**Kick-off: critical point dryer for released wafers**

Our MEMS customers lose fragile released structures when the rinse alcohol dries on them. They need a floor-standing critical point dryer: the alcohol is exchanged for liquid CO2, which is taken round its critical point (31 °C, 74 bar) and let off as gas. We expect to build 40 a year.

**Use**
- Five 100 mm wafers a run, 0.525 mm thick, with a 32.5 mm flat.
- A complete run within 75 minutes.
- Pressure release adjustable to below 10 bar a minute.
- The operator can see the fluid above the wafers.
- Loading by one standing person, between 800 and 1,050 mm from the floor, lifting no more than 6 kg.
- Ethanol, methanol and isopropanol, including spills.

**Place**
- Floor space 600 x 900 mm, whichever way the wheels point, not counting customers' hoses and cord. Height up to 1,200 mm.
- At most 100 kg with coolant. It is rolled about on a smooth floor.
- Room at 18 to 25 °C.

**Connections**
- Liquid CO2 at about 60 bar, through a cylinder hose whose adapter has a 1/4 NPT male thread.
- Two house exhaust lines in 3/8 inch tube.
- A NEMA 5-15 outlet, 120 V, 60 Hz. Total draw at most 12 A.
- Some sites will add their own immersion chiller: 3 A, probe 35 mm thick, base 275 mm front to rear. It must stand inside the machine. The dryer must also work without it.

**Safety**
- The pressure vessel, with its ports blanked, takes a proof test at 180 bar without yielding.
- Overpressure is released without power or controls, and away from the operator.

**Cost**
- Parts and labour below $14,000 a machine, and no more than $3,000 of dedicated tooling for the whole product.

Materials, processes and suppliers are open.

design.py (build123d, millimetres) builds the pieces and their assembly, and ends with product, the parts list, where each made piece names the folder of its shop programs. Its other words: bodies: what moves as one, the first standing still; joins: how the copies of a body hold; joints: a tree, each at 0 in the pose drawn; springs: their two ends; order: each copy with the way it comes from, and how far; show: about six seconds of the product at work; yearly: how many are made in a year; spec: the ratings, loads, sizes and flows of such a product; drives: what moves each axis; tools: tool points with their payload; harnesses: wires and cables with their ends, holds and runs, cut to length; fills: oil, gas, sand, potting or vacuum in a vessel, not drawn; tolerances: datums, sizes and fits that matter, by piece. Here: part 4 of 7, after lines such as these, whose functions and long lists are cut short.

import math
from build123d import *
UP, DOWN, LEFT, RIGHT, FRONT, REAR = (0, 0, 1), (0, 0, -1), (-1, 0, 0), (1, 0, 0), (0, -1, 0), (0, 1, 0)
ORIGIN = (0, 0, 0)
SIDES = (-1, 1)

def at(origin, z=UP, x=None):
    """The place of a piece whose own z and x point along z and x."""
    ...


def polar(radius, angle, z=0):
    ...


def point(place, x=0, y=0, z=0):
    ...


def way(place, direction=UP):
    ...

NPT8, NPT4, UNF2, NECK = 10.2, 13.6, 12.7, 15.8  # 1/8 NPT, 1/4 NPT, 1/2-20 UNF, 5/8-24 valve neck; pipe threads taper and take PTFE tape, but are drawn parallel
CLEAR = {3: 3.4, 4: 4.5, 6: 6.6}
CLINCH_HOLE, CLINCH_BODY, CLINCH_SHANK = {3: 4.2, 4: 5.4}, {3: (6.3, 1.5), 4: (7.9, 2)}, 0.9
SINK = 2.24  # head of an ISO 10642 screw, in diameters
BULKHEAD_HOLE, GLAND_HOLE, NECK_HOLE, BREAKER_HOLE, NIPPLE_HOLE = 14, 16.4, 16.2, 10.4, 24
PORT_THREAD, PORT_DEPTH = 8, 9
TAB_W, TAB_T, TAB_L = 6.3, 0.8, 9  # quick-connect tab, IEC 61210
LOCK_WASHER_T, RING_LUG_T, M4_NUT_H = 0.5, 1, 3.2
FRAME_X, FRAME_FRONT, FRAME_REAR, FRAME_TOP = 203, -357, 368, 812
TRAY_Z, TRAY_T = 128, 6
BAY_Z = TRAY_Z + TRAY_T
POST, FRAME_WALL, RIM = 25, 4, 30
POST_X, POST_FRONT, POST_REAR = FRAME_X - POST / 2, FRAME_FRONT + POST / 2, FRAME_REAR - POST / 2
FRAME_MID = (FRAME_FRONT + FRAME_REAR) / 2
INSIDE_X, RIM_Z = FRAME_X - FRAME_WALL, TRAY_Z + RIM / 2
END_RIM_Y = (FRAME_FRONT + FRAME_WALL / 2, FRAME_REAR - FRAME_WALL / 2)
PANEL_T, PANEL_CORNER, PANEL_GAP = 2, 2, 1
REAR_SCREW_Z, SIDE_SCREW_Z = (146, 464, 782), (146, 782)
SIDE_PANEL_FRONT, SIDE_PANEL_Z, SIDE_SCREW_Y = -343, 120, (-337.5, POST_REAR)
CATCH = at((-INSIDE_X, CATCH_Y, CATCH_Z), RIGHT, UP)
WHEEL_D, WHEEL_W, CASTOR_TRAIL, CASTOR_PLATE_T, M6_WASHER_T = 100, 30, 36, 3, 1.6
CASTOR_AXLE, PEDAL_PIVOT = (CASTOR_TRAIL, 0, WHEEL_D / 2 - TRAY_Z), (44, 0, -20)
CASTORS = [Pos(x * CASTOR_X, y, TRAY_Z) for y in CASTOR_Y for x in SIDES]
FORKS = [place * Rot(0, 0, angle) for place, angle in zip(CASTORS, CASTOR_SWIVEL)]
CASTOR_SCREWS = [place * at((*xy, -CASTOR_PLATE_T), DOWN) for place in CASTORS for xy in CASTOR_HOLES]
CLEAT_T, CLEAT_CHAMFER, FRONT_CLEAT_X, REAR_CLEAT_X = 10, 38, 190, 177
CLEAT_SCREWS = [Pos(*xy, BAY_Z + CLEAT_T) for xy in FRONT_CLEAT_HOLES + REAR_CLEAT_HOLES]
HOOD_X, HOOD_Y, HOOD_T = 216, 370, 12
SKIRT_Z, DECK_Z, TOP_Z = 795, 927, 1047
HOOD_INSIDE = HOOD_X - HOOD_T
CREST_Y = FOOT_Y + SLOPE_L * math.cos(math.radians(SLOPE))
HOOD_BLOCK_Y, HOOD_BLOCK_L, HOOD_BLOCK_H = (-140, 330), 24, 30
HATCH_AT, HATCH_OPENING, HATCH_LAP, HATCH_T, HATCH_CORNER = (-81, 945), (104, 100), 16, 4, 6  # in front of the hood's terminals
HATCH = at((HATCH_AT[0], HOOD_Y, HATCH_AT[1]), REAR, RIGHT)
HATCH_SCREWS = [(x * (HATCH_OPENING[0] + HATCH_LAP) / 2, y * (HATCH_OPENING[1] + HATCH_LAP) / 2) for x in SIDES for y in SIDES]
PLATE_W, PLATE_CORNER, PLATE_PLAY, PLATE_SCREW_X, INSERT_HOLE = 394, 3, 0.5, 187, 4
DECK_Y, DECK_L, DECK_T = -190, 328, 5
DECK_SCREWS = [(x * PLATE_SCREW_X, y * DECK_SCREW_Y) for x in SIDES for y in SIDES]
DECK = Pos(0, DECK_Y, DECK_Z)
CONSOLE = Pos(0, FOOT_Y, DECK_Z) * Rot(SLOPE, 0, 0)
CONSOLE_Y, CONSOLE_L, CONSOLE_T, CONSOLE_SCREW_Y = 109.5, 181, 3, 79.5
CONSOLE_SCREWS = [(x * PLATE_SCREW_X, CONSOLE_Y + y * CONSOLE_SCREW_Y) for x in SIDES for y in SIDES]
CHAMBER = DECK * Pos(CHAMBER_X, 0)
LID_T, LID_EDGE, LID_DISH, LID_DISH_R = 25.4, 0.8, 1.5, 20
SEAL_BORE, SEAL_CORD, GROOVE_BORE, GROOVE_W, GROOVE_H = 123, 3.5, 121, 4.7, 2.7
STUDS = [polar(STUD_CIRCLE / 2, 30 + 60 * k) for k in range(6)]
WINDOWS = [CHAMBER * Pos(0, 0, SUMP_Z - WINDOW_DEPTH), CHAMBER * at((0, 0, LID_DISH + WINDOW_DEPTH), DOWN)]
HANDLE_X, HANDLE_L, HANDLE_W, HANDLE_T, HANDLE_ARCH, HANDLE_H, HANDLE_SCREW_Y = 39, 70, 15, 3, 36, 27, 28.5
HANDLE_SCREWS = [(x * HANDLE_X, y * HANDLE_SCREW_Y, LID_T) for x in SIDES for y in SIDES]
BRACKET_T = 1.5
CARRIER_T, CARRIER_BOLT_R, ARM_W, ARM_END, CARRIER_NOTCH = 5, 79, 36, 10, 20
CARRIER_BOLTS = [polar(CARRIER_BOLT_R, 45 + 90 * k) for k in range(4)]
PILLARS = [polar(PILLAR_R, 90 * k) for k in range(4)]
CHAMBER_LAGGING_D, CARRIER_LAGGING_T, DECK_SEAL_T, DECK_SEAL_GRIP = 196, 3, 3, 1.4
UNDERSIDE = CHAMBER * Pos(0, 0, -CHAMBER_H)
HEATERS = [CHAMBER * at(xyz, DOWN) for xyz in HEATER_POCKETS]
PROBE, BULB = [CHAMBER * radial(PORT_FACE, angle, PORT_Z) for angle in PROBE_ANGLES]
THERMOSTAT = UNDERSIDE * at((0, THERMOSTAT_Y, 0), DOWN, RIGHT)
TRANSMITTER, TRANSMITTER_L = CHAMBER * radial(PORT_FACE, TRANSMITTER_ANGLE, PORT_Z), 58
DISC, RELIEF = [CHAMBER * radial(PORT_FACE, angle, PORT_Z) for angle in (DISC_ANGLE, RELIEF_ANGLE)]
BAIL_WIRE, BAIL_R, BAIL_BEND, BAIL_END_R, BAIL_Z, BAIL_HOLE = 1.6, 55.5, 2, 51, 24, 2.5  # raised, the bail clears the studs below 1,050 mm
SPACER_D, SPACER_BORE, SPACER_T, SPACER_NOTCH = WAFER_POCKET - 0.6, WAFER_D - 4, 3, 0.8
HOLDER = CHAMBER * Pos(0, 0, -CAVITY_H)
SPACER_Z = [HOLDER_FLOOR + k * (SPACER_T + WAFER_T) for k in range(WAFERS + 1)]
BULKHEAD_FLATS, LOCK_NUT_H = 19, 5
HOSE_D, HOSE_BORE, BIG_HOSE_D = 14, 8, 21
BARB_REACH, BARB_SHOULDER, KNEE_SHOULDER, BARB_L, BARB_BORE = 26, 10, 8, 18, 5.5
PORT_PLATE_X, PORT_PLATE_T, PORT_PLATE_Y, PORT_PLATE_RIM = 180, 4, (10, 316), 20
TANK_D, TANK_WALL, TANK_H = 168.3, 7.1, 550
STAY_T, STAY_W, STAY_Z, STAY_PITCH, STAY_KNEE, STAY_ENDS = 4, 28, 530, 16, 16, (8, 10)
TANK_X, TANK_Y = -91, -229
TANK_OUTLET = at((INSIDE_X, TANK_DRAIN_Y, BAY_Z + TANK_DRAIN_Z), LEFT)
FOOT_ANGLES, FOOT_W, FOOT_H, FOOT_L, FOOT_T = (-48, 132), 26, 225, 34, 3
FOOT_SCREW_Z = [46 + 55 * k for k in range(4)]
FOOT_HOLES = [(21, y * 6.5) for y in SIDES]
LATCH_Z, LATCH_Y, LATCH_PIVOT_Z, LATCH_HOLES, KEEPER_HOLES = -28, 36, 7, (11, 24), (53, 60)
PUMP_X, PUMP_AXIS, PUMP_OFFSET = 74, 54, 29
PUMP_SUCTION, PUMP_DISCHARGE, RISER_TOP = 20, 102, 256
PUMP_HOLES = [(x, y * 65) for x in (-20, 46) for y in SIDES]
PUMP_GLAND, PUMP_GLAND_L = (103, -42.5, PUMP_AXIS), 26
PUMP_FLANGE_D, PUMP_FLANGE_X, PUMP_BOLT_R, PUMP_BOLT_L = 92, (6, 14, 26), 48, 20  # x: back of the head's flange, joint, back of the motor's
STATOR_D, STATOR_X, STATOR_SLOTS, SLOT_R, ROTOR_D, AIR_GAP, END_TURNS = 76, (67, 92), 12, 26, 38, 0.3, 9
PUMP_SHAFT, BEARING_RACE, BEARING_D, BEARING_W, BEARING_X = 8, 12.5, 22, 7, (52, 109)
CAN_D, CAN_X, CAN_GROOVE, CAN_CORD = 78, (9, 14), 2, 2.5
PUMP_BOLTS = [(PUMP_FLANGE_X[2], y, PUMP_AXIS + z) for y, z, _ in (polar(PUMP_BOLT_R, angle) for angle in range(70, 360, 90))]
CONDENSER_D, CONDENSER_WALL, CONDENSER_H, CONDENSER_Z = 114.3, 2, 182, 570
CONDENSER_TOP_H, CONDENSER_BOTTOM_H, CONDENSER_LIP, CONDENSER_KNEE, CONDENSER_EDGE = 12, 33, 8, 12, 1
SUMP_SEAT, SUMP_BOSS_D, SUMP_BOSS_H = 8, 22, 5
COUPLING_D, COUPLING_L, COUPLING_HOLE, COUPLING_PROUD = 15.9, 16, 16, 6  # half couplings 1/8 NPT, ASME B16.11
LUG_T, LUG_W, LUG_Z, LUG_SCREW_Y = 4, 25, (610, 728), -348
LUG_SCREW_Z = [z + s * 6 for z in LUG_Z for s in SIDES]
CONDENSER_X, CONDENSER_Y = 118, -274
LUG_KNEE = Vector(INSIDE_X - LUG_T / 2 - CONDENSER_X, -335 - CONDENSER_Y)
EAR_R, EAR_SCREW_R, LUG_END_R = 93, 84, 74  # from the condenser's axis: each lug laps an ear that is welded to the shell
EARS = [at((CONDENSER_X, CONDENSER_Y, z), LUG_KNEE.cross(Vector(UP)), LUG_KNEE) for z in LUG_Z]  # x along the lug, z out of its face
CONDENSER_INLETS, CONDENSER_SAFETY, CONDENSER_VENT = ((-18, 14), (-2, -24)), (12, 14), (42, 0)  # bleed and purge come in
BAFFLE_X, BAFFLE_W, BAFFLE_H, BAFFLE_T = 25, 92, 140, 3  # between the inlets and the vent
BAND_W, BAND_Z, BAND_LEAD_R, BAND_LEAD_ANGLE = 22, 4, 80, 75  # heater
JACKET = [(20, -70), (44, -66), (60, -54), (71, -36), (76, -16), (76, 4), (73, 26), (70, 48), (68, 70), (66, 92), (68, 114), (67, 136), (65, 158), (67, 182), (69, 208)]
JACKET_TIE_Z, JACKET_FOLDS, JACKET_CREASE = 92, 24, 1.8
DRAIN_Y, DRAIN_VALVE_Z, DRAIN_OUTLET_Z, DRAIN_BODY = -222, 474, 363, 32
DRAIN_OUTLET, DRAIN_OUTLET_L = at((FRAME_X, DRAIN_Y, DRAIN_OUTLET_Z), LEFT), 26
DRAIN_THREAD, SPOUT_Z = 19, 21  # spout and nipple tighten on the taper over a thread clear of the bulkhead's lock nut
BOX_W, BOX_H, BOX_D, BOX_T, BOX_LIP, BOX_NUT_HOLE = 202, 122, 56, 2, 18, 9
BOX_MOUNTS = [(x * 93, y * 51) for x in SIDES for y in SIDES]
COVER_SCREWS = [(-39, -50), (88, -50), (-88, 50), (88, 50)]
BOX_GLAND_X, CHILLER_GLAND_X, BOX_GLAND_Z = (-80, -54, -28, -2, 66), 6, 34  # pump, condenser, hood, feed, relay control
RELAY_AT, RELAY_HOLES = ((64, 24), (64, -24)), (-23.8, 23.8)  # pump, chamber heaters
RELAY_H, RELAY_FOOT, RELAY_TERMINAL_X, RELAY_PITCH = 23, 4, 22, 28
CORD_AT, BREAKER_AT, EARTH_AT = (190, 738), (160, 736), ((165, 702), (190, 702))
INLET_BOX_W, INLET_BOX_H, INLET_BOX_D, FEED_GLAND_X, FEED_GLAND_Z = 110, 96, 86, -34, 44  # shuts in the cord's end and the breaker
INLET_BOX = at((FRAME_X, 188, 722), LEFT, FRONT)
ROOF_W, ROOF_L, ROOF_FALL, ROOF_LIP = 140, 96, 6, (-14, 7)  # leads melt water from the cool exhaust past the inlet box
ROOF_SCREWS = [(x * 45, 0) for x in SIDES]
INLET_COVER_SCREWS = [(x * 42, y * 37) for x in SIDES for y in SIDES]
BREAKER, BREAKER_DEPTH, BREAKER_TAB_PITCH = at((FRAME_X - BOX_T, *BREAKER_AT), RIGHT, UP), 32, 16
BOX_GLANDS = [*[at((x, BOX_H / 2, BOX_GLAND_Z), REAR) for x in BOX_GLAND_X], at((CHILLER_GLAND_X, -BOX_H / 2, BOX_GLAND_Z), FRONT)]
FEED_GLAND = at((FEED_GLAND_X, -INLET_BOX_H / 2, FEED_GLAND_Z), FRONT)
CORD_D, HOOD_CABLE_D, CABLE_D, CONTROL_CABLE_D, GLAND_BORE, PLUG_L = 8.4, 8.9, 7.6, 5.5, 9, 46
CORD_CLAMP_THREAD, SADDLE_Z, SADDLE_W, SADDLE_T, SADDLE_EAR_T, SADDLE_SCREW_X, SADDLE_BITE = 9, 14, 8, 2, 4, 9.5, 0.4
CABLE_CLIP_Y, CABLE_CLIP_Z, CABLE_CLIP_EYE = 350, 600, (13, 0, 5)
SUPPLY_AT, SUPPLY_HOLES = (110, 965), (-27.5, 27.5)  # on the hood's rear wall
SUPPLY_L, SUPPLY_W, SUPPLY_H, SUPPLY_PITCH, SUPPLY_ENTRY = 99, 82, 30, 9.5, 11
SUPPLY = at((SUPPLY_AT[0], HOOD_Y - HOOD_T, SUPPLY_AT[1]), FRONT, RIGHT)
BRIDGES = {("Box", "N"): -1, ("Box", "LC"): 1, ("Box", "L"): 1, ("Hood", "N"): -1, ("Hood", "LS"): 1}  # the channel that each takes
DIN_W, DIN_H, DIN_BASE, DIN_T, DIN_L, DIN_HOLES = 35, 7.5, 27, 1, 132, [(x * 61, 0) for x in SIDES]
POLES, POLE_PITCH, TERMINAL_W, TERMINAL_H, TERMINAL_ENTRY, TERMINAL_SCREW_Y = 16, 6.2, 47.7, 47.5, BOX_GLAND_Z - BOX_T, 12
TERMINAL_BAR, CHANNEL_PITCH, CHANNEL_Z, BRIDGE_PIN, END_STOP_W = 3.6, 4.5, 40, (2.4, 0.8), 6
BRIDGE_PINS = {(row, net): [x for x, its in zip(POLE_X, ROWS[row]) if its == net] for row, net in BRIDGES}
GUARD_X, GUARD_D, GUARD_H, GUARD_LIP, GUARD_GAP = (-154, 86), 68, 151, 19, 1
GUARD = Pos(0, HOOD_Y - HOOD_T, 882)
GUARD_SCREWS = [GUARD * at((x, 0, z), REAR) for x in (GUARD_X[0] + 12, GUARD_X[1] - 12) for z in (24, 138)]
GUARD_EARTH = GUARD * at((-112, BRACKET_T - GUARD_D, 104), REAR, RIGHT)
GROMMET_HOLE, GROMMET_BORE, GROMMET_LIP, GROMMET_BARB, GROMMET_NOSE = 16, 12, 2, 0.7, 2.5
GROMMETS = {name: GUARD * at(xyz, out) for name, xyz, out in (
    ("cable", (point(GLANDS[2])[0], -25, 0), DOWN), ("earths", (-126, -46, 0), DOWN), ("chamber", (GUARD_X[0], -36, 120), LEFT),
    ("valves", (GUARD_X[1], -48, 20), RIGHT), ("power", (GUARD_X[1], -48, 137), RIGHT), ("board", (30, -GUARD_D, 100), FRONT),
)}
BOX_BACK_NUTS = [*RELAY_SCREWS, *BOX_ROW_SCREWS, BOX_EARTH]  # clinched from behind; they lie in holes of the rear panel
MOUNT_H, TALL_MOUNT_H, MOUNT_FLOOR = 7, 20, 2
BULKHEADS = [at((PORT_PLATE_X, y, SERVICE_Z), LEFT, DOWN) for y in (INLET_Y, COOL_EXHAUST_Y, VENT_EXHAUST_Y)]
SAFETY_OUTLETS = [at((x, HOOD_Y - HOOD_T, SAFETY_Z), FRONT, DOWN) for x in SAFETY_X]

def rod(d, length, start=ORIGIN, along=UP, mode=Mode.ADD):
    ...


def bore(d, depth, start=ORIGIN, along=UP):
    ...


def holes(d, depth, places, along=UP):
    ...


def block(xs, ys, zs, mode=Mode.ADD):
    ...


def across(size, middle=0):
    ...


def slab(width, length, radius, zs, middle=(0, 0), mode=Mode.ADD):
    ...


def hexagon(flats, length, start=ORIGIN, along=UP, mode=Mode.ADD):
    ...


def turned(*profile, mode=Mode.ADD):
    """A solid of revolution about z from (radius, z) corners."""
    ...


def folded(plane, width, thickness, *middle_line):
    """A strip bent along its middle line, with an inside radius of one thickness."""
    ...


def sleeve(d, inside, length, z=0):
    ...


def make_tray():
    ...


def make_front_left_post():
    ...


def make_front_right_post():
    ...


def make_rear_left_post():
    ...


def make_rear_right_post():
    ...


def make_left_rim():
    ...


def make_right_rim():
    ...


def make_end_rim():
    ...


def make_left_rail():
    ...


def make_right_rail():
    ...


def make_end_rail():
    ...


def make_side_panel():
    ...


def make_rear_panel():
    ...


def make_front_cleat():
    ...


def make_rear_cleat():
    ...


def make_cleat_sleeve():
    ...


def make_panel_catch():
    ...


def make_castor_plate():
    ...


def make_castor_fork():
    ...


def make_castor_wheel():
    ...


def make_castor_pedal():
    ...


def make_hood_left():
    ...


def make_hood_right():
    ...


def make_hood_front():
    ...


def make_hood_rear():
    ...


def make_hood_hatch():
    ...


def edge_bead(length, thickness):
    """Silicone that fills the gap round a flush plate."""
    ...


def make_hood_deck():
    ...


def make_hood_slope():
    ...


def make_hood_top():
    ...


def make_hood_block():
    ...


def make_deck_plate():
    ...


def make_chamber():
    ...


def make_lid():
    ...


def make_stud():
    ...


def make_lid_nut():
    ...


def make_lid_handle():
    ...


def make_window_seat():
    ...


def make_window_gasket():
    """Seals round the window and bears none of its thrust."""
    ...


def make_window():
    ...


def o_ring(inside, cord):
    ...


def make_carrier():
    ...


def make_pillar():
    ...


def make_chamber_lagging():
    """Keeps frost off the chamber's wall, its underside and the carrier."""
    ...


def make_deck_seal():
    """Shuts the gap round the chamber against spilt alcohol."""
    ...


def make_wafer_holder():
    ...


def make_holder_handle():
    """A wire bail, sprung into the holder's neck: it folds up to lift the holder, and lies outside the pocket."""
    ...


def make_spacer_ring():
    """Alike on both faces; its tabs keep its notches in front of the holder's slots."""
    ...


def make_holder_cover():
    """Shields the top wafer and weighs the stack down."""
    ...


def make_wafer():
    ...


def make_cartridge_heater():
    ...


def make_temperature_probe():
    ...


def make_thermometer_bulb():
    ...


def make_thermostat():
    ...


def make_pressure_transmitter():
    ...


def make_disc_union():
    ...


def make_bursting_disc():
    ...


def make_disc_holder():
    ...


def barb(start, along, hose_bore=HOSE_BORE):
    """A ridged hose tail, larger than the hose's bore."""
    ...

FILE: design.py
def make_latch_lever():
    with BuildPart() as part:
        block((0, 31), across(12.4), (3, 11))
        rod(8, 12.4, (0, -6.2, LATCH_PIVOT_Z), REAR)
        with BuildSketch(Plane((29.5, 0, 3.5))):  # draw loop
            RectangleRounded(39, 18, 4)
            RectangleRounded(35, 14, 2, mode=Mode.SUBTRACT)
        extrude(amount=2)
        block((-5, 31), across(10.2), (0, 10), Mode.SUBTRACT)
        block((-5, 3), across(10.2), (0, 12), Mode.SUBTRACT)
        bore(2.6, 14, (0, -7, LATCH_PIVOT_Z), REAR)
        holes(7, 2, [(x, 0, 9.5) for x in LATCH_HOLES])
    return part.part


def make_latch_keeper():
    with BuildPart() as part:
        block((44, 64), across(9), (0, 1))
        block((44, 46.8), across(9), (0, 7))
        holes(3.2, 1, [(x, 0) for x in KEEPER_HOLES])
    return part.part


def make_tank_foot():
    with BuildPart() as part:
        folded(Plane.XZ, FOOT_W, FOOT_T, (FOOT_T / 2, FOOT_H), (FOOT_T / 2, FOOT_T / 2), (FOOT_L, FOOT_T / 2))
        holes(CLEAR[4], FOOT_T, [(0, 0, z) for z in FOOT_SCREW_Z], RIGHT)
        holes(5, FOOT_T, FOOT_HOLES)
    return part.part


def make_tank_stay():
    wall = TANK_X - TANK_D / 2
    on_post, on_tank = STAY_T / 2 - INSIDE_X, wall - STAY_T / 2
    with BuildPart() as part:
        folded(Plane.XY, STAY_W, STAY_T, (on_post, POST_FRONT - STAY_ENDS[0]), (on_post, POST_FRONT + STAY_KNEE), (on_tank, TANK_Y - STAY_KNEE), (on_tank, TANK_Y + STAY_ENDS[1]))
        holes(4, STAY_T, [(-INSIDE_X, POST_FRONT, z) for z in across(STAY_PITCH)], RIGHT)
        holes(CLEAR[4], STAY_T, [(wall, TANK_Y, z) for z in across(STAY_PITCH)], LEFT)
    return part.part


def pump_round(d, x0, x1, mode=Mode.ADD):
    rod(d, x1 - x0, (x0, 0, PUMP_AXIS), RIGHT, mode)


def pump_flange(x0, x1, mode=Mode.ADD):
    pump_round(PUMP_FLANGE_D, x0, x1, mode)
    for _, y, z in PUMP_BOLTS:
        rod(13, x1 - x0, (x0, y, z), RIGHT, mode)


def make_pump_head():
    outlet = (0, -PUMP_OFFSET, PUMP_AXIS)
    with BuildPart() as part:
        pump_round(84, -14, 14)
        pump_flange(*PUMP_FLANGE_X[:2])
        pump_round(22, -PUMP_SUCTION, 0)
        barb((-PUMP_SUCTION, 0, PUMP_AXIS), LEFT, HOSE_D)
        rod(22, PUMP_DISCHARGE - PUMP_AXIS, outlet)
        barb((0, -PUMP_OFFSET, PUMP_DISCHARGE), UP, HOSE_D)
        pump_round(72, -9, CAN_X[0], Mode.SUBTRACT)
        pump_round(CAN_D, *CAN_X, Mode.SUBTRACT)
        pump_round(10, -PUMP_SUCTION - BARB_L, 0, Mode.SUBTRACT)
        bore(10, PUMP_DISCHARGE + BARB_L, outlet)
        holes(4, PUMP_BOLT_L, PUMP_BOLTS, LEFT)
    return part.part


def make_pump_can():
    """Shuts the head: the drive magnet turns round its well, and the impeller on its spindle."""
    with BuildPart() as part:
        pump_round(CAN_D, *CAN_X)
        pump_round(CAN_D, *across(3.2, sum(CAN_X) / 2), Mode.SUBTRACT)
        pump_round(CAN_D - 2 * CAN_GROOVE, *CAN_X)
        pump_round(44, CAN_X[1], 40)
        pump_round(38, 0, 36, Mode.SUBTRACT)
        pump_round(6, -2, 36)
    return part.part


def make_pump_impeller():
    with BuildPart() as part:
        pump_round(56, 4, 7)
        pump_round(36, 7, 35.8)  # driven magnet
        with BuildSketch(Plane((-8.7, 0, PUMP_AXIS), z_dir=RIGHT)):
            with PolarLocations(18, 6):
                Rectangle(19, 2, rotation=20)
        extrude(amount=12.7)
        pump_round(6.08, 0, 36, Mode.SUBTRACT)
    return part.part


def make_pump_motor():
    seat = BEARING_X[0]
    with BuildPart() as part:
        pump_flange(*PUMP_FLANGE_X[1:])
        pump_round(86, 26, 84)
        pump_round(80.05, 84, 92)
        pump_round(70, 14, seat - 2, Mode.SUBTRACT)
        pump_round(STATOR_D - 4, seat + 2, STATOR_X[0], Mode.SUBTRACT)
        pump_round(STATOR_D, *STATOR_X, Mode.SUBTRACT)
        pump_round(30, seat, seat + BEARING_W)
        pump_round(BEARING_D, seat, seat + BEARING_W, Mode.SUBTRACT)
        pump_round(18, seat - 2, seat, Mode.SUBTRACT)
        holes(CLEAR[4], PUMP_BOLT_L, PUMP_BOLTS, LEFT)
    return part.part


def stator_slots(mode):
    for k in range(STATOR_SLOTS):
        y, z, _ = polar(SLOT_R, 360 * k / STATOR_SLOTS)
        rod(9, STATOR_X[1] - STATOR_X[0], (STATOR_X[0], y, PUMP_AXIS + z), RIGHT, mode)


def make_pump_stator():
    with BuildPart() as part:
        pump_round(STATOR_D + 0.04, *STATOR_X)
        pump_round(ROTOR_D + 2 * AIR_GAP, *STATOR_X, Mode.SUBTRACT)
        stator_slots(Mode.SUBTRACT)
    return part.part


def make_pump_winding():
    front, rear = STATOR_X
    with BuildPart() as part:
        pump_round(64, front - END_TURNS, front)
        stator_slots(Mode.ADD)
        pump_round(64, rear, rear + END_TURNS)
        pump_round(41, front - END_TURNS, rear + END_TURNS, Mode.SUBTRACT)
        ends = part.edges().group_by(Axis.X)
        fillet(ends[0] + ends[-1], 4)
    return part.part


def make_pump_rotor():
    with BuildPart() as part:
        pump_round(PUMP_SHAFT, 42, BEARING_X[1] + BEARING_W)
        pump_round(11, BEARING_X[0] + BEARING_W, BEARING_X[1])
        pump_round(ROTOR_D, *STATOR_X)
        pump_round(ROTOR_D - 3, STATOR_X[0] - 4, STATOR_X[1] + 4)  # end rings of the cage
    return part.part


def make_pump_drive_magnet():
    with BuildPart() as part:
        pump_round(60, 17, 45)
        pump_round(18, 45, 49)
        pump_round(46, 17, 42, Mode.SUBTRACT)
        pump_round(PUMP_SHAFT - 0.04, 42, 49, Mode.SUBTRACT)
    return part.part


def make_pump_end_bell():
    seat = BEARING_X[1]
    with BuildPart() as part:
        pump_round(88, 84, 122)
        fillet(part.edges().sort_by(Axis.X)[-1], 8)
        pump_round(80, 84, 92, Mode.SUBTRACT)
        pump_round(STATOR_D - 4, 92, 118, Mode.SUBTRACT)
        pump_round(30, seat, 118)
        pump_round(BEARING_D, seat, seat + BEARING_W, Mode.SUBTRACT)
        pump_round(18, seat, 118, Mode.SUBTRACT)
        bore(20, 5, PUMP_GLAND, FRONT)
        bore(16, 9, PUMP_GLAND, REAR)
    return part.part


def make_pump_gland():
    with BuildPart() as part:
        rod(19, PUMP_GLAND_L)
        fillet(part.edges().sort_by(Axis.Z)[-1], 4)
        hexagon(22, 8, (0, 0, 10))
        rod(16, 8, ORIGIN, DOWN)
    return part.part


def make_pump_foot():
    with BuildPart() as part:
        slab(96, 146, 5, (0, 2), (18, 0))
        block((31, 64), across(64), (0, PUMP_AXIS - 20))
        pump_round(86, 26, 84, Mode.SUBTRACT)
        holes(CLEAR[4], 2, PUMP_HOLES)
    return part.part


def make_pump_lagging():
    outlet = (0, -PUMP_OFFSET, PUMP_AXIS)
    with BuildPart() as part:
        pump_round(102, -22, 13.5)
        fillet(part.edges().sort_by(Axis.X)[0], 7)
        pump_round(64, -76, 0)
        rod(52, PUMP_DISCHARGE - PUMP_AXIS, outlet)
        for k in range(6):  # laps of the tape
            with Locations((0, -PUMP_OFFSET, PUMP_DISCHARGE + 10 + 21 * k)):
                Cone(28 - k, 25.5 - k, 21)
        block((13.5, 40), across(140), (0, PUMP_AXIS + 54), Mode.SUBTRACT)
        pump_round(84, -14, 14, Mode.SUBTRACT)
        pump_flange(*PUMP_FLANGE_X[:2], Mode.SUBTRACT)
        pump_round(34, -76, 0, Mode.SUBTRACT)
        bore(34, 66, outlet)
        bore(BIG_HOSE_D, 180, outlet)
    return part.part

def make_hose_reducer():
    with BuildPart() as part:
        rod(17, 2)
        barb(ORIGIN, DOWN, HOSE_D)
        barb((0, 0, 2), UP)
        bore(BARB_BORE, 2 * BARB_L + 2, (0, 0, -BARB_L))
    return part.part


# Condenser and drain

def make_condenser_shell():
    return sleeve(CONDENSER_D, CONDENSER_D - 2 * CONDENSER_WALL, CONDENSER_H)


def make_condenser_top():
    with BuildPart() as part:
        rod(CONDENSER_D, CONDENSER_TOP_H, ORIGIN, DOWN)
        chamfer(part.edges().sort_by(Axis.Z)[-1], CONDENSER_EDGE)
        bore(CONDENSER_D - 2 * CONDENSER_WALL, CONDENSER_LIP, (0, 0, -CONDENSER_TOP_H))
        holes(COUPLING_HOLE, CONDENSER_TOP_H, [*CONDENSER_INLETS, CONDENSER_SAFETY, CONDENSER_VENT], DOWN)
    return part.part


def make_condenser_bottom():
    r, inside, low = CONDENSER_D / 2, CONDENSER_D / 2 - CONDENSER_WALL, -CONDENSER_BOTTOM_H
    with BuildPart() as part:
        turned((COUPLING_HOLE / 2, low), (SUMP_BOSS_D / 2, low), (SUMP_BOSS_D / 2, low + SUMP_BOSS_H), (r, -CONDENSER_KNEE), (r, 0), (inside, 0), (inside, -CONDENSER_LIP), (COUPLING_HOLE / 2, low + SUMP_SEAT))
    return part.part


def make_condenser_baffle():
    with BuildPart() as part:
        block(across(BAFFLE_T), across(BAFFLE_W), (-BAFFLE_H, 0))
    return part.part


def make_condenser_ear():
    with BuildPart() as part:
        block((CONDENSER_D / 2, EAR_R), across(LUG_W), across(LUG_T, -LUG_T))
        bore(6, 2 * LUG_T, (EAR_SCREW_R, 0, 0), DOWN)
    return part.part


def make_condenser_lug():
    heel = (LUG_KNEE.X, FRAME_FRONT + FRAME_WALL + 0.5 - CONDENSER_Y)
    with BuildPart() as part:
        folded(Plane.XY, LUG_W, LUG_T, heel, LUG_KNEE, LUG_KNEE.normalized() * LUG_END_R)
        bore(CLEAR[6], 2 * LUG_T, LUG_KNEE.normalized() * EAR_SCREW_R - Vector(way(EARS[0])) * LUG_T, way(EARS[0]))
        holes(4, LUG_T, [(INSIDE_X - CONDENSER_X, LUG_SCREW_Y - CONDENSER_Y, z - LUG_Z[0]) for z in LUG_SCREW_Z[:2]], LEFT)
    return part.part


def make_condenser_heater():
    with BuildPart() as part:
        rod(CONDENSER_D + 7, BAND_W, (0, 0, BAND_Z))
        rod(12, BAND_LEAD_R, (0, 0, BAND_Z + BAND_W / 2), polar(1, BAND_LEAD_ANGLE))
        bore(CONDENSER_D, BAND_W, (0, 0, BAND_Z))
    return part.part


def make_condenser_jacket():
    r, low, top = CONDENSER_D / 2, JACKET[0][1], JACKET[-1][1]
    with BuildPart() as part:
        for row, (radius, z) in enumerate(JACKET):  # creases of the foil
            crease = 0 if z == JACKET_TIE_Z else JACKET_CREASE
            with BuildSketch(Plane.XY.offset(z)):
                Polygon(*[polar(radius + crease * math.sin(k * k + 5 * row * k + row), 360 * k / JACKET_FOLDS)[:2] for k in range(JACKET_FOLDS)], align=None)
        loft(ruled=True)
        turned((0, top), (r, top), (r, BAND_Z + BAND_W), (r + 4, BAND_Z + BAND_W), (r + 4, BAND_Z), (r, BAND_Z), (r, -CONDENSER_KNEE), (15, -27), (15, low), (0, low), mode=Mode.SUBTRACT)
        bore(13, BAND_LEAD_R, (0, 0, BAND_Z + BAND_W / 2), polar(1, BAND_LEAD_ANGLE))
        with Locations(*[at((0, 0, z - CONDENSER_Z), UP, LUG_KNEE) for z in LUG_Z]), Locations((0, LUG_T)):
            Box(2 * r, LUG_T, LUG_W, align=(Align.MIN, Align.CENTER, Align.CENTER), mode=Mode.SUBTRACT)
    return part.part


def make_drain_valve():
    middle = (0, 0, -DRAIN_BODY / 2)
    with BuildPart() as part:
        block((-11, DRAIN_BODY / 2), across(22), (-DRAIN_BODY, 0))
        fillet(part.edges().filter_by(Axis.Z), 3)
        rod(NECK, 12)
        with Locations(middle):
            Sphere(6.55, mode=Mode.SUBTRACT)
        bore(6.1, 30, middle)
        for face, inward in (((0, 0, -DRAIN_BODY), UP), ((DRAIN_BODY / 2, 0, middle[2]), LEFT)):
            bore(NPT8, PORT_THREAD + 0.5, face, inward)
            bore(4.5, DRAIN_BODY / 2, face, inward)
    return part.part


def make_drain_ball():
    middle = (0, 0, -DRAIN_BODY / 2)
    with BuildPart() as part:
        with Locations(middle):
            Sphere(6.5)
        rod(6, 38, middle)
        bore(4.5, 10, (0, 0, middle[2] + 2.5), DOWN)
        bore(4, 7, middle, REAR)
        block((2, 3), across(6), (14, 22), Mode.SUBTRACT)
    return part.part


def make_drain_lever():
    with BuildPart() as part:
        with BuildSketch(Plane.XY.offset(17)) as outline:
            Polygon((-22, -2.5), (0, -9), (52, -5), (52, 5), (0, 9), (-22, 2.5), align=None)
            fillet(outline.vertices(), 2.4)
        extrude(amount=11)
        fillet(part.edges().group_by(Axis.Z)[-1], 2)
        rod(20, 10, (0, 0, 13))
        bore(5.92, 9, (0, 0, 13))
        block(across(6), (-3, -2), (14, 22))
    return part.part


def make_drain_bulkhead():
    with BuildPart() as part:
        rod(NPT4, DRAIN_THREAD, ORIGIN, DOWN)
        hexagon(BULKHEAD_FLATS, 7)
        rod(14, DRAIN_OUTLET_L)
        hexagon(17, 12, (0, 0, DRAIN_OUTLET_L - 12))
        barb((0, 0, DRAIN_OUTLET_L), UP)
        bore(BARB_BORE, DRAIN_THREAD + DRAIN_OUTLET_L + BARB_L, (0, 0, -DRAIN_THREAD))
    return part.part


def make_drain_nipple():
    with BuildPart() as part:
        hexagon(17, 11)
        turned((0, 11), (5, 11), (5, 15), (4, 16), (4, 18), (5, 19), (5, 21), (3.5, 22), (3.5, 27), (0, 27))
        bore(NPT4, PORT_DEPTH)
        bore(4, 22)
        bore(4, 3, (0, 0, 24))
    return part.part


def make_drain_spout():
    with BuildPart() as part:
        rod(17, 13)
        slab(14, 14, 3, (13, SPOUT_Z + 7))
        rod(10, 24, (0, 0, SPOUT_Z), RIGHT)
        hexagon(13, 8, (12, 0, SPOUT_Z), RIGHT)
        bore(NPT4, 10)
        bore(6, SPOUT_Z + 3)
        bore(BARB_BORE, 24, (0, 0, SPOUT_Z), RIGHT)
    return part.part


# Electrical box

def box_channel(width, height, depth, screws):
    """A box's back, top and bottom, with lips for its cover."""
    mid, top, face = BOX_T / 2, (height - BOX_T) / 2, depth - BOX_T / 2
    folded(Plane.YZ, width, BOX_T, (height / 2 - BOX_LIP, face), (top, face), (top, mid), (-top, mid), (-top, face), (BOX_LIP - height / 2, face))
    holes(CLINCH_HOLE[4], BOX_T, [(x, y, depth) for x, y in screws], DOWN)


def box_lid(width, height, depth, screws):
    side, face = width / 2 + 1.5 * BOX_T, depth + BOX_T / 2
    with BuildPart() as part:
        folded(Plane.XZ, height, BOX_T, (-side, 0.5), (-side, face), (side, face), (side, 0.5))
        holes(CLEAR[4], BOX_T, [(x, y, depth) for x, y in screws])
    return part.part


def make_electrical_box():
    with BuildPart() as part:
        box_channel(BOX_W, BOX_H, BOX_D, COVER_SCREWS)
        holes(CLINCH_HOLE[4], BOX_T, BOX_MOUNTS + BOX_BACK_NUTS)
        holes(GLAND_HOLE, BOX_T, [(x, BOX_H / 2, BOX_GLAND_Z) for x in BOX_GLAND_X], FRONT)
        bore(GLAND_HOLE, BOX_T, point(BOX_GLANDS[-1]), REAR)
    return part.part


def make_box_cover():
    return box_lid(BOX_W, BOX_H, BOX_D, COVER_SCREWS)


def make_inlet_box():
    with BuildPart() as part:
        box_channel(INLET_BOX_W, INLET_BOX_H, INLET_BOX_D, INLET_COVER_SCREWS)
        for d, places in ((GLAND_HOLE, [CORD_AT]), (BREAKER_HOLE, [BREAKER_AT]), (CLEAR[4], EARTH_AT)):
            holes(d, BOX_T, [point(INLET_BOX.inverse(), FRAME_X, *yz) for yz in places])
        bore(GLAND_HOLE, BOX_T, point(FEED_GLAND), REAR)
    return part.part


def make_inlet_cover():
    return box_lid(INLET_BOX_W, INLET_BOX_H, INLET_BOX_D, INLET_COVER_SCREWS)


def make_drip_roof():
    mid, (knee, top) = BOX_T / 2, ROOF_LIP
    reach, fall, _ = polar(ROOF_L, ROOF_FALL)
    with BuildPart() as part:
        folded(Plane.YZ, ROOF_W, BOX_T, (top, mid), (knee, mid), (knee - fall, mid + reach))
        holes(CLEAR[4], BOX_T, ROOF_SCREWS)
    return part.part


def make_terminal_guard():
    """Front, floor and ends round the hood's terminals and those of the power supply; the hood's rear and top close it."""
    mid, relief, local = BRACKET_T / 2, 2 * BRACKET_T + GUARD_GAP / 2, GUARD.inverse()
    left, right, front = GUARD_X[0] + mid, GUARD_X[1] - mid, mid - GUARD_D
    notch = across(SUPPLY_W + 2 * GUARD_GAP, point(local * SUPPLY)[2])
    with BuildPart() as part:
        folded(Plane.XY.offset((GUARD_H + relief) / 2), GUARD_H - relief, BRACKET_T, (left + GUARD_LIP, -mid), (left, -mid), (left, front), (right, front), (right, -mid), (right - GUARD_LIP, -mid))
        folded(Plane.YZ.offset(sum(GUARD_X) / 2), GUARD_X[1] - GUARD_X[0] - 2 * relief, BRACKET_T, (front, 2 * relief), (front, mid), (-GUARD_GAP / 2, mid))
        block((GUARD_X[0], 0), (-relief, 0), notch, Mode.SUBTRACT)  # for the rail's standoff
        block((0, GUARD_X[1]), (-SUPPLY_H - GUARD_GAP, 0), notch, Mode.SUBTRACT)
        for place in GROMMETS.values():
            bore(GROMMET_HOLE, BRACKET_T, point(local * place), way(place, DOWN))
        holes(CLINCH_HOLE[4], BRACKET_T, [point(local * place) for place in GUARD_SCREWS], FRONT)
        bore(CLINCH_HOLE[4], BRACKET_T, point(local * GUARD_EARTH), FRONT)
    return part.part


def make_grommet():
    r, nose = GROMMET_HOLE / 2, -BRACKET_T - GROMMET_NOSE
    with BuildPart() as part:
        turned((0, nose), (r - GROMMET_BARB, nose), (r + GROMMET_BARB, -BRACKET_T), (r, -BRACKET_T), (r, 0), (r + GROMMET_LIP, 0), (r + GROMMET_LIP, GROMMET_LIP), (0, GROMMET_LIP))
        Hole(GROMMET_BORE / 2)
        fillet(part.edges().group_by(Axis.Z)[-1], 1)
    return part.part


def cord_saddle(side):
    """Half of the clamp round the cord, with an ear for each screw."""
    low, ears = SADDLE_Z - SADDLE_W / 2, 2 * SADDLE_SCREW_X + SADDLE_W
    rod(CORD_D + 2 * SADDLE_T, SADDLE_W, (0, 0, low))
    block(across(ears), (0, side * SADDLE_EAR_T), across(SADDLE_W, SADDLE_Z))
    block(across(ears), (0, -side * CORD_D), across(SADDLE_W, SADDLE_Z), Mode.SUBTRACT)
    bore(CORD_D - SADDLE_BITE, SADDLE_W, (0, 0, low))
    holes(CLEAR[3] if side > 0 else 3, CORD_D, [(x * SADDLE_SCREW_X, 0, SADDLE_Z) for x in SIDES], (0, side, 0))


def make_cord_clamp():
    body = SADDLE_Z - SADDLE_W / 2
    with BuildPart() as part:
        cord_saddle(-1)
        rod(22, 3)
        rod(17, body)
        rod(16, CORD_CLAMP_THREAD, ORIGIN, DOWN)
        bore(GLAND_BORE, CORD_CLAMP_THREAD + body, (0, 0, -CORD_CLAMP_THREAD))
    return part.part


def make_cord_saddle():
    with BuildPart() as part:
        cord_saddle(1)
    return part.part


def make_power_supply():
    with BuildPart() as part:
        block(across(SUPPLY_L), across(SUPPLY_W), (0, SUPPLY_H))
        block((-SUPPLY_L / 2, -35), across(78), (18, SUPPLY_H), Mode.SUBTRACT)
        holes(5, 3, [(-42, SUPPLY_PITCH * k, 18) for k in range(-2, 3)], DOWN)  # finger-safe terminals L, N, PE, minus, plus
        holes(4, 8, [(-SUPPLY_L / 2, SUPPLY_PITCH * k, SUPPLY_ENTRY) for k in range(-2, 3)], RIGHT)
        with Locations((8, 0, SUPPLY_H)), GridLocations(8, 0, 9, 1):
            Box(3, 60, 1, mode=Mode.SUBTRACT)
        holes(3, 5, [(x, 0) for x in SUPPLY_HOLES])
    return part.part


def make_solid_state_relay():
    with BuildPart() as part:
        slab(58, 45, 2, (0, RELAY_H))
        for x in SIDES:
            block((x * 18, x * 29), across(11), (RELAY_FOOT, RELAY_H), Mode.SUBTRACT)
        holes(5, 8, [(x * RELAY_TERMINAL_X, y, RELAY_H) for x in SIDES for y in across(RELAY_PITCH)], DOWN)  # load at the left, control at the right
        holes(CLEAR[4], RELAY_FOOT, [(x, 0) for x in RELAY_HOLES])
    return part.part


def mirrored_section(width, *half):
    """A section that is symmetric about z, given by its corners at +y, extruded along x."""
    with BuildSketch(Plane.YZ) as section:
        Polygon(*half, *[(-y, z) for y, z in reversed(half)], align=None)
    extrude(section.sketch, width / 2, both=True)


def make_din_rail():
    web, flange = DIN_BASE / 2, DIN_W / 2
    with BuildPart() as part:
        mirrored_section(DIN_L, (web, 0), (web, DIN_H - DIN_T), (flange, DIN_H - DIN_T), (flange, DIN_H), (web - DIN_T, DIN_H), (web - DIN_T, DIN_T))
        holes(5.2, DIN_T, DIN_HOLES)
    return part.part


def on_din_rail(width, *outline):
    """A block with a lip under each flange of the rail."""
    flange, under = DIN_W / 2, DIN_H - DIN_T
    mirrored_section(width, (flange, DIN_H), (flange, under), (flange - 1.5, under), (flange - 1.5, under - 2), (flange + 3, under - 2), *outline)


def terminal_bar(earthed=False):
    """The metal of a terminal: a screw clamp at each end of a bar, and an earth terminal's feet on the rail."""
    with BuildPart() as part:
        block(across(TERMINAL_BAR), across(TERMINAL_W - 3), across(6, TERMINAL_ENTRY))
        for y in SIDES:
            rod(3.2, 8, (0, y * TERMINAL_SCREW_Y, TERMINAL_ENTRY))
            if earthed:
                block(across(TERMINAL_BAR), across(4, y * (DIN_W / 2 - 3)), (DIN_H, TERMINAL_ENTRY))
            bore(2.6, 11, (0, y * TERMINAL_W / 2, TERMINAL_ENTRY), (0, -y, 0))
        with Locations((0, 0, TERMINAL_ENTRY)), GridLocations(0, CHANNEL_PITCH, 1, 3):
            Box(*BRIDGE_PIN, 6, mode=Mode.SUBTRACT)
    return part.part


def terminal_housing(earthed=False):
    half = TERMINAL_W / 2
    with BuildPart() as part:
        on_din_rail(POLE_PITCH, (half, 12), (half, TERMINAL_ENTRY + 5), (17, CHANNEL_Z), (16, TERMINAL_H))
        block(across(TERMINAL_BAR), across(TERMINAL_W - 3), across(6, TERMINAL_ENTRY), Mode.SUBTRACT)
        for y in SIDES:
            bore(3.2, TERMINAL_H, (0, y * TERMINAL_SCREW_Y, TERMINAL_ENTRY))
            bore(3.4, 2, (0, y * half, TERMINAL_ENTRY), (0, -y, 0))
            if earthed:
                block(across(TERMINAL_BAR), across(4, y * (DIN_W / 2 - 3)), (DIN_H, TERMINAL_ENTRY), Mode.SUBTRACT)
        for k in (-1, 0, 1):
            block(across(POLE_PITCH), across(3.2, k * CHANNEL_PITCH), (CHANNEL_Z, TERMINAL_H), Mode.SUBTRACT)
            block(across(3), across(1.4, k * CHANNEL_PITCH), (TERMINAL_ENTRY, CHANNEL_Z), Mode.SUBTRACT)
    return part.part


def make_end_stop():
    with BuildPart() as part:
        on_din_rail(END_STOP_W, (DIN_W / 2 + 3, 24), (10, 35))
        bore(4, 12, (0, 0, 35), DOWN)
    return part.part


def terminal_bridge(row, net):
    """A plug-in comb, its pins snipped off where it passes other nets."""
    pins, y = BRIDGE_PINS[row, net], BRIDGES[row, net] * CHANNEL_PITCH
    with BuildPart() as part:
        block((pins[0] - 2.5, pins[-1] + 2.5), across(3, y), (CHANNEL_Z, TERMINAL_H - 2))
        for x in pins:
            block(across(BRIDGE_PIN[0], x), across(BRIDGE_PIN[1] + 0.04, y), (TERMINAL_ENTRY - 2.5, CHANNEL_Z))
    return part.part


def make_mains_plug():
    with BuildPart() as part:
        for z, width, depth in ((0, 26, 27), (6, 26, 27), (26, 15, 14)):
            with BuildSketch(Plane.XY.offset(z)):
                RectangleRounded(width, depth, 5)
        loft(ruled=True)
        rod(CORD_D + 3, PLUG_L)
        for x in SIDES:  # NEMA 5-15P
            block(across(1.52, x * 6.35), across(6.35, 5.2), (-17.5, 0))
        rod(4.75, 20.6, (0, -6.7, 0), DOWN)
    return part.part


def make_cable_gland():
    with BuildPart() as part:
        rod(17, 20)
        fillet(part.edges().sort_by(Axis.Z)[-1], 3)
        rod(16, 7, ORIGIN, DOWN)
        hexagon(20, 3)
        hexagon(19, 8, (0, 0, 7))
        bore(GLAND_BORE, 27, (0, 0, -7))
    return part.part


def make_cable_clip():
    eye = Vector(CABLE_CLIP_EYE) - (0, 5, 0)
    with BuildPart() as part:
        block((-5, eye.X), across(10), (0, 2.4))
        rod(CABLE_D + 2.4, 10, eye, REAR)
        bore(CABLE_D, 10, eye, REAR)
        bore(CLEAR[4], 2.4)
    return part.part


def make_circuit_breaker():
    with BuildPart() as part:
        block(across(28), across(14), (-BREAKER_DEPTH, 0))
        rod(10, 8)
        rod(6.5, 13)
        for x in across(BREAKER_TAB_PITCH):
            block(across(TAB_T, x), across(TAB_W), (-BREAKER_DEPTH - TAB_L, -BREAKER_DEPTH))
    return part.part


def tie_mount(high):
    with BuildPart() as part:
        block(across(16), across(11), (0, high))
        chamfer(part.edges().filter_by(Axis.Y).group_by(Axis.Z)[-1], 1.5)
        block(across(7), across(11), (high - 5, high), Mode.SUBTRACT)
        block(across(16), across(5.2), (high - 5, high - 2), Mode.SUBTRACT)
        bore(6.5, high, (0, 0, MOUNT_FLOOR))
        bore(3.2, MOUNT_FLOOR)
    return part.part


def toothed_washer(d):
    with BuildPart() as part:
        with BuildSketch():
            Circle(d)
            Circle(0.54 * d, mode=Mode.SUBTRACT)
            with PolarLocations(d, 8):
                Rectangle(0.5 * d, 0.3 * d, mode=Mode.SUBTRACT)
        extrude(amount=LOCK_WASHER_T)
    return part.part


def clinch_nut(d):
    with BuildPart() as part:
        rod(*CLINCH_BODY[d])
        rod(CLINCH_HOLE[d], CLINCH_SHANK, ORIGIN, DOWN)
        Hole(d / 2)
    return part.part


# Screws

def button_screw(d, length):
    head, high = 0.95 * d, 0.55 * d
    with BuildPart() as part:
        with BuildSketch(Plane.XZ):
            with BuildLine():
                Polyline((0.4 * d, high), (0, high), (0, -length), (d / 2, -length), (d / 2, 0), (head, 0), (head, 0.08 * d))
                RadiusArc((head, 0.08 * d), (0.4 * d, high), -d)
            make_face()
        revolve(axis=Axis.Z)
        hexagon({3: 2, 4: 2.5}[d], 0.35 * d, (0, 0, high), DOWN, Mode.SUBTRACT)
    return part.part


def countersunk_screw(d, length):
    with BuildPart() as part:
        turned((0, 0), (0, -length), (d / 2, -length), (d / 2, (1 - SINK) * d / 2), (SINK * d / 2, 0))
        hexagon({3: 2, 4: 2.5, 6: 4}[d], 0.4 * d, ORIGIN, DOWN, Mode.SUBTRACT)
    return part.part


def cap_screw(length):
    with BuildPart() as part:
        turned((0, 6), (0, -length), (3, -length), (3, 0), (5, 0), (5, 5.5), (4.5, 6))
        hexagon(5, 3.3, (0, 0, 6), DOWN, Mode.SUBTRACT)
    return part.part


def hexagon_bolt(length):
    with BuildPart() as part:
        hexagon(7, 2.8)
        rod(4, length, ORIGIN, DOWN)
    return part.part


def set_screw(length):
    with BuildPart() as part:
        rod(3, length, ORIGIN, DOWN)
        chamfer(part.edges().sort_by(Axis.Z)[0], 0.36)
        hexagon(1.5, 2.3, ORIGIN, DOWN, Mode.SUBTRACT)
    return part.part


def tapping_screw(d, length):
    with BuildPart() as part:
        turned((0, 0.83 * d), (0, -length), (0.1 * d, -length), (d / 2, 0.8 * d - length), (d / 2, 0), (0.95 * d, 0), (0.95 * d, 0.48 * d), (0.62 * d, 0.83 * d))
        for sizes in ((d, 0.2 * d), (0.2 * d, d)):
            block(*map(across, sizes), (0.4 * d, d), Mode.SUBTRACT)
    return part.part


LID_TOP = CHAMBER * Pos(0, 0, LID_T)
NUTS = [LID_TOP * Pos(xyz) * Rot(0, 0, 45 + 60 * k) for k, xyz in enumerate(STUDS)]
PANEL_X = FRAME_X + PANEL_T
BULKHEAD_WALLS = ((BULKHEADS[1:], PORT_PLATE_T), (SAFETY_OUTLETS, HOOD_T), ([DRAIN_OUTLET], PANEL_T), ([TANK_OUTLET], FRAME_WALL))
SPOUT, DRAIN_NIPPLE = [at(point(place, z=PORT_THREAD - DRAIN_THREAD), RIGHT, DOWN) for place in (DRAIN_OUTLET, TANK_OUTLET)]

if __name__ == "__main__":
    m4x6, m4x8, m4x10, m4x16, m3x8 = button_screw(4, 6), button_screw(4, 8), button_screw(4, 10), button_screw(4, 16), button_screw(3, 8)
    flat_m3, flat_m4, flat_m6, cap_m6x10, cap_m6x16 = countersunk_screw(3, 10), countersunk_screw(4, 10), countersunk_screw(6, 16), cap_screw(10), cap_screw(16)
    flat_m4x20, small_tapper, tapper, lock_washer = countersunk_screw(4, 20), tapping_screw(2.9, 6.5), tapping_screw(4.2, 13), sleeve(11.8, 6.1, M6_WASHER_T)

    def placed(piece, places):
        return [place * piece for place in places]

    assembly = Compound(children=[
        Pos(0, 0, TRAY_Z) * make_tray(),  # Tray-1
        Pos(-FRAME_X, FRAME_FRONT, TRAY_Z) * make_front_left_post(),  # Front left post-1
        Pos(FRAME_X, FRAME_FRONT, TRAY_Z) * make_front_right_post(),  # Front right post-1
        Pos(-FRAME_X, FRAME_REAR, TRAY_Z) * make_rear_left_post(),  # Rear left post-1
        Pos(FRAME_X, FRAME_REAR, TRAY_Z) * make_rear_right_post(),  # Rear right post-1
        Pos(FRAME_WALL / 2 - FRAME_X, FRAME_MID, RIM_Z) * make_left_rim(),  # Left rim-1
        Pos(FRAME_X - FRAME_WALL / 2, FRAME_MID, RIM_Z) * make_right_rim(),  # Right rim-1
        *placed(make_end_rim(), [Pos(0, y, RIM_Z) for y in END_RIM_Y]),  # End rim
        Pos(-FRAME_X, FRAME_MID, FRAME_TOP) * make_left_rail(),  # Left rail-1
        Pos(FRAME_X, FRAME_MID, FRAME_TOP) * make_right_rail(),  # Right rail-1
        *placed(make_end_rail(), [at((0, FRAME_FRONT, FRAME_TOP), UP, RIGHT), at((0, FRAME_REAR, FRAME_TOP), UP, LEFT)]),  # End rail
        *placed(make_castor_plate(), CASTORS),  # Castor plate
        *placed(make_castor_fork(), FORKS),  # Castor fork
        *placed(make_castor_wheel(), [fork * at(CASTOR_AXLE, REAR) for fork in FORKS]),  # Castor wheel
        *placed(make_castor_pedal(), [fork * Pos(PEDAL_PIVOT) for fork in FORKS]),  # Castor pedal
        *placed(lock_washer, CASTOR_SCREWS),  # Castor washer
        *placed(cap_m6x10, [place * Pos(0, 0, M6_WASHER_T) for place in CASTOR_SCREWS]),  # Castor screw
        Pos(0, 0, BAY_Z + CLEAT_T) * make_front_cleat(),  # Front cleat-1
        Pos(0, 0, BAY_Z + CLEAT_T) * make_rear_cleat(),  # Rear cleat-1
        *placed(make_cleat_sleeve(), CLEAT_SCREWS),  # Cleat sleeve
        *placed(flat_m6, CLEAT_SCREWS),  # Cleat screw
        CATCH * make_panel_catch(),  # Panel catch-1
        CATCH * Pos(0, 0, 2) * m4x6,  # Catch screw-1
        Pos(FRAME_X, 0, 0) * make_side_panel(),  # Side panel-1
        *placed(m4x6, [at((PANEL_X, y, z), RIGHT) for y in SIDE_SCREW_Y for z in SIDE_SCREW_Z]),  # Side panel screw
        Pos(0, FRAME_REAR, 0) * make_rear_panel(),  # Rear panel-1
        *placed(m4x6, [at((x * POST_X, FRAME_REAR + PANEL_T, z), REAR) for x in SIDES for z in REAR_SCREW_Z]),  # Rear panel screw
        Pos(-HOOD_INSIDE, 0, 0) * make_hood_left(),  # Hood left-1
        Pos(HOOD_INSIDE, 0, 0) * make_hood_right(),  # Hood right-1
        Pos(0, -HOOD_Y, SKIRT_Z) * make_hood_front(),  # Hood front-1
        Pos(0, HOOD_Y, FRAME_TOP) * make_hood_rear(),  # Hood rear-1
        DECK * make_hood_deck(),  # Hood deck-1
        CONSOLE * make_hood_slope(),  # Hood slope-1
        Pos(0, CREST_Y, TOP_Z) * make_hood_top(),  # Hood top-1
        *placed(make_hood_block(), [Pos(x * POST_X, y, FRAME_TOP) for x in SIDES for y in HOOD_BLOCK_Y]),  # Hood block
        *placed(tapping_screw(4.8, 22), [at((x * POST_X, y, FRAME_TOP - FRAME_WALL), DOWN) for x in SIDES for y in HOOD_BLOCK_Y]),  # Hood screw
        *placed(sleeve(INSERT_HOLE, 3, 6, -6), [*[DECK * Pos(*xy, -DECK_T) for xy in DECK_SCREWS], *[CONSOLE * Pos(*xy, -CONSOLE_T) for xy in CONSOLE_SCREWS], *[HATCH * Pos(xy) for xy in HATCH_SCREWS]]),  # Hood insert
        HATCH * make_hood_hatch(),  # Hood hatch-1
        *placed(button_screw(3, 10), [HATCH * Pos(*xy, HATCH_T) for xy in HATCH_SCREWS]),  # Hatch screw
        DECK * make_deck_plate(),  # Deck plate-1
        *placed(flat_m3, [DECK * Pos(xy) for xy in DECK_SCREWS]),  # Deck screw
        DECK * edge_bead(DECK_L, DECK_T),  # Deck bead-1
        CHAMBER * make_chamber(),  # Chamber-1
        CHAMBER * Pos(0, 0, -DECK_T - DECK_SEAL_T) * make_deck_seal(),  # Deck seal-1
        CHAMBER * make_chamber_lagging(),  # Chamber lagging-1
        *placed(make_stud(), [CHAMBER * Pos(xyz) for xyz in STUDS]),  # Stud
        CHAMBER * Pos(0, 0, -GROOVE_H / 2) * o_ring(SEAL_BORE, SEAL_CORD),  # Lid seal-1
        CHAMBER * make_lid(),  # Lid-1
        *placed(make_lid_nut(), NUTS),  # Lid nut
        *placed(make_lid_handle(), [LID_TOP * Pos(x * HANDLE_X, 0) for x in SIDES]),  # Lid handle
        *placed(flat_m4, [CHAMBER * Pos(x, y, z + HANDLE_T) for x, y, z in HANDLE_SCREWS]),  # Handle screw
        *placed(make_window_seat(), WINDOWS),  # Window seat
        *placed(make_window_gasket(), WINDOWS),  # Window gasket
        *placed(make_window(), WINDOWS),  # Window
        HOLDER * make_wafer_holder(),  # Wafer holder-1
        HOLDER * Pos(0, 0, BAIL_Z) * make_holder_handle(),  # Holder handle-1
        *placed(make_spacer_ring(), [HOLDER * Pos(0, 0, z) for z in SPACER_Z]),  # Spacer ring

        *placed(make_wafer(), [HOLDER * Pos(0, 0, z + SPACER_T) for z in SPACER_Z[:-1]]),  # Wafer
        HOLDER * Pos(0, 0, SPACER_Z[-1] + SPACER_T) * make_holder_cover(),  # Holder cover-1
        UNDERSIDE * make_carrier(),  # Carrier-1
        *placed(make_pillar(), [UNDERSIDE * Pos(xyz) for xyz in PILLARS]),  # Pillar
        *placed(cap_m6x16, [UNDERSIDE * at((x, y, -CARRIER_T), DOWN) for x, y, _ in CARRIER_BOLTS + PILLARS]),  # Carrier screw
        *placed(flat_m6, [CHAMBER * Pos(xyz) for xyz in PILLARS]),  # Pillar screw
        *placed(make_cartridge_heater(), HEATERS),  # Cartridge heater
        PROBE * make_temperature_probe(),  # Temperature probe-1
        BULB * make_thermometer_bulb(),  # Thermometer bulb-1
        THERMOSTAT * make_thermostat(),  # Safety thermostat-1
        TRANSMITTER * make_pressure_transmitter(),  # Pressure transmitter-1
        DISC * make_disc_union(),  # Disc union-1
        DISC * sleeve(13, 7, 1, 21),  # Disc ring-1
        DISC * make_bursting_disc(),  # Bursting disc-1
        DISC * make_disc_holder(),  # Disc holder-1
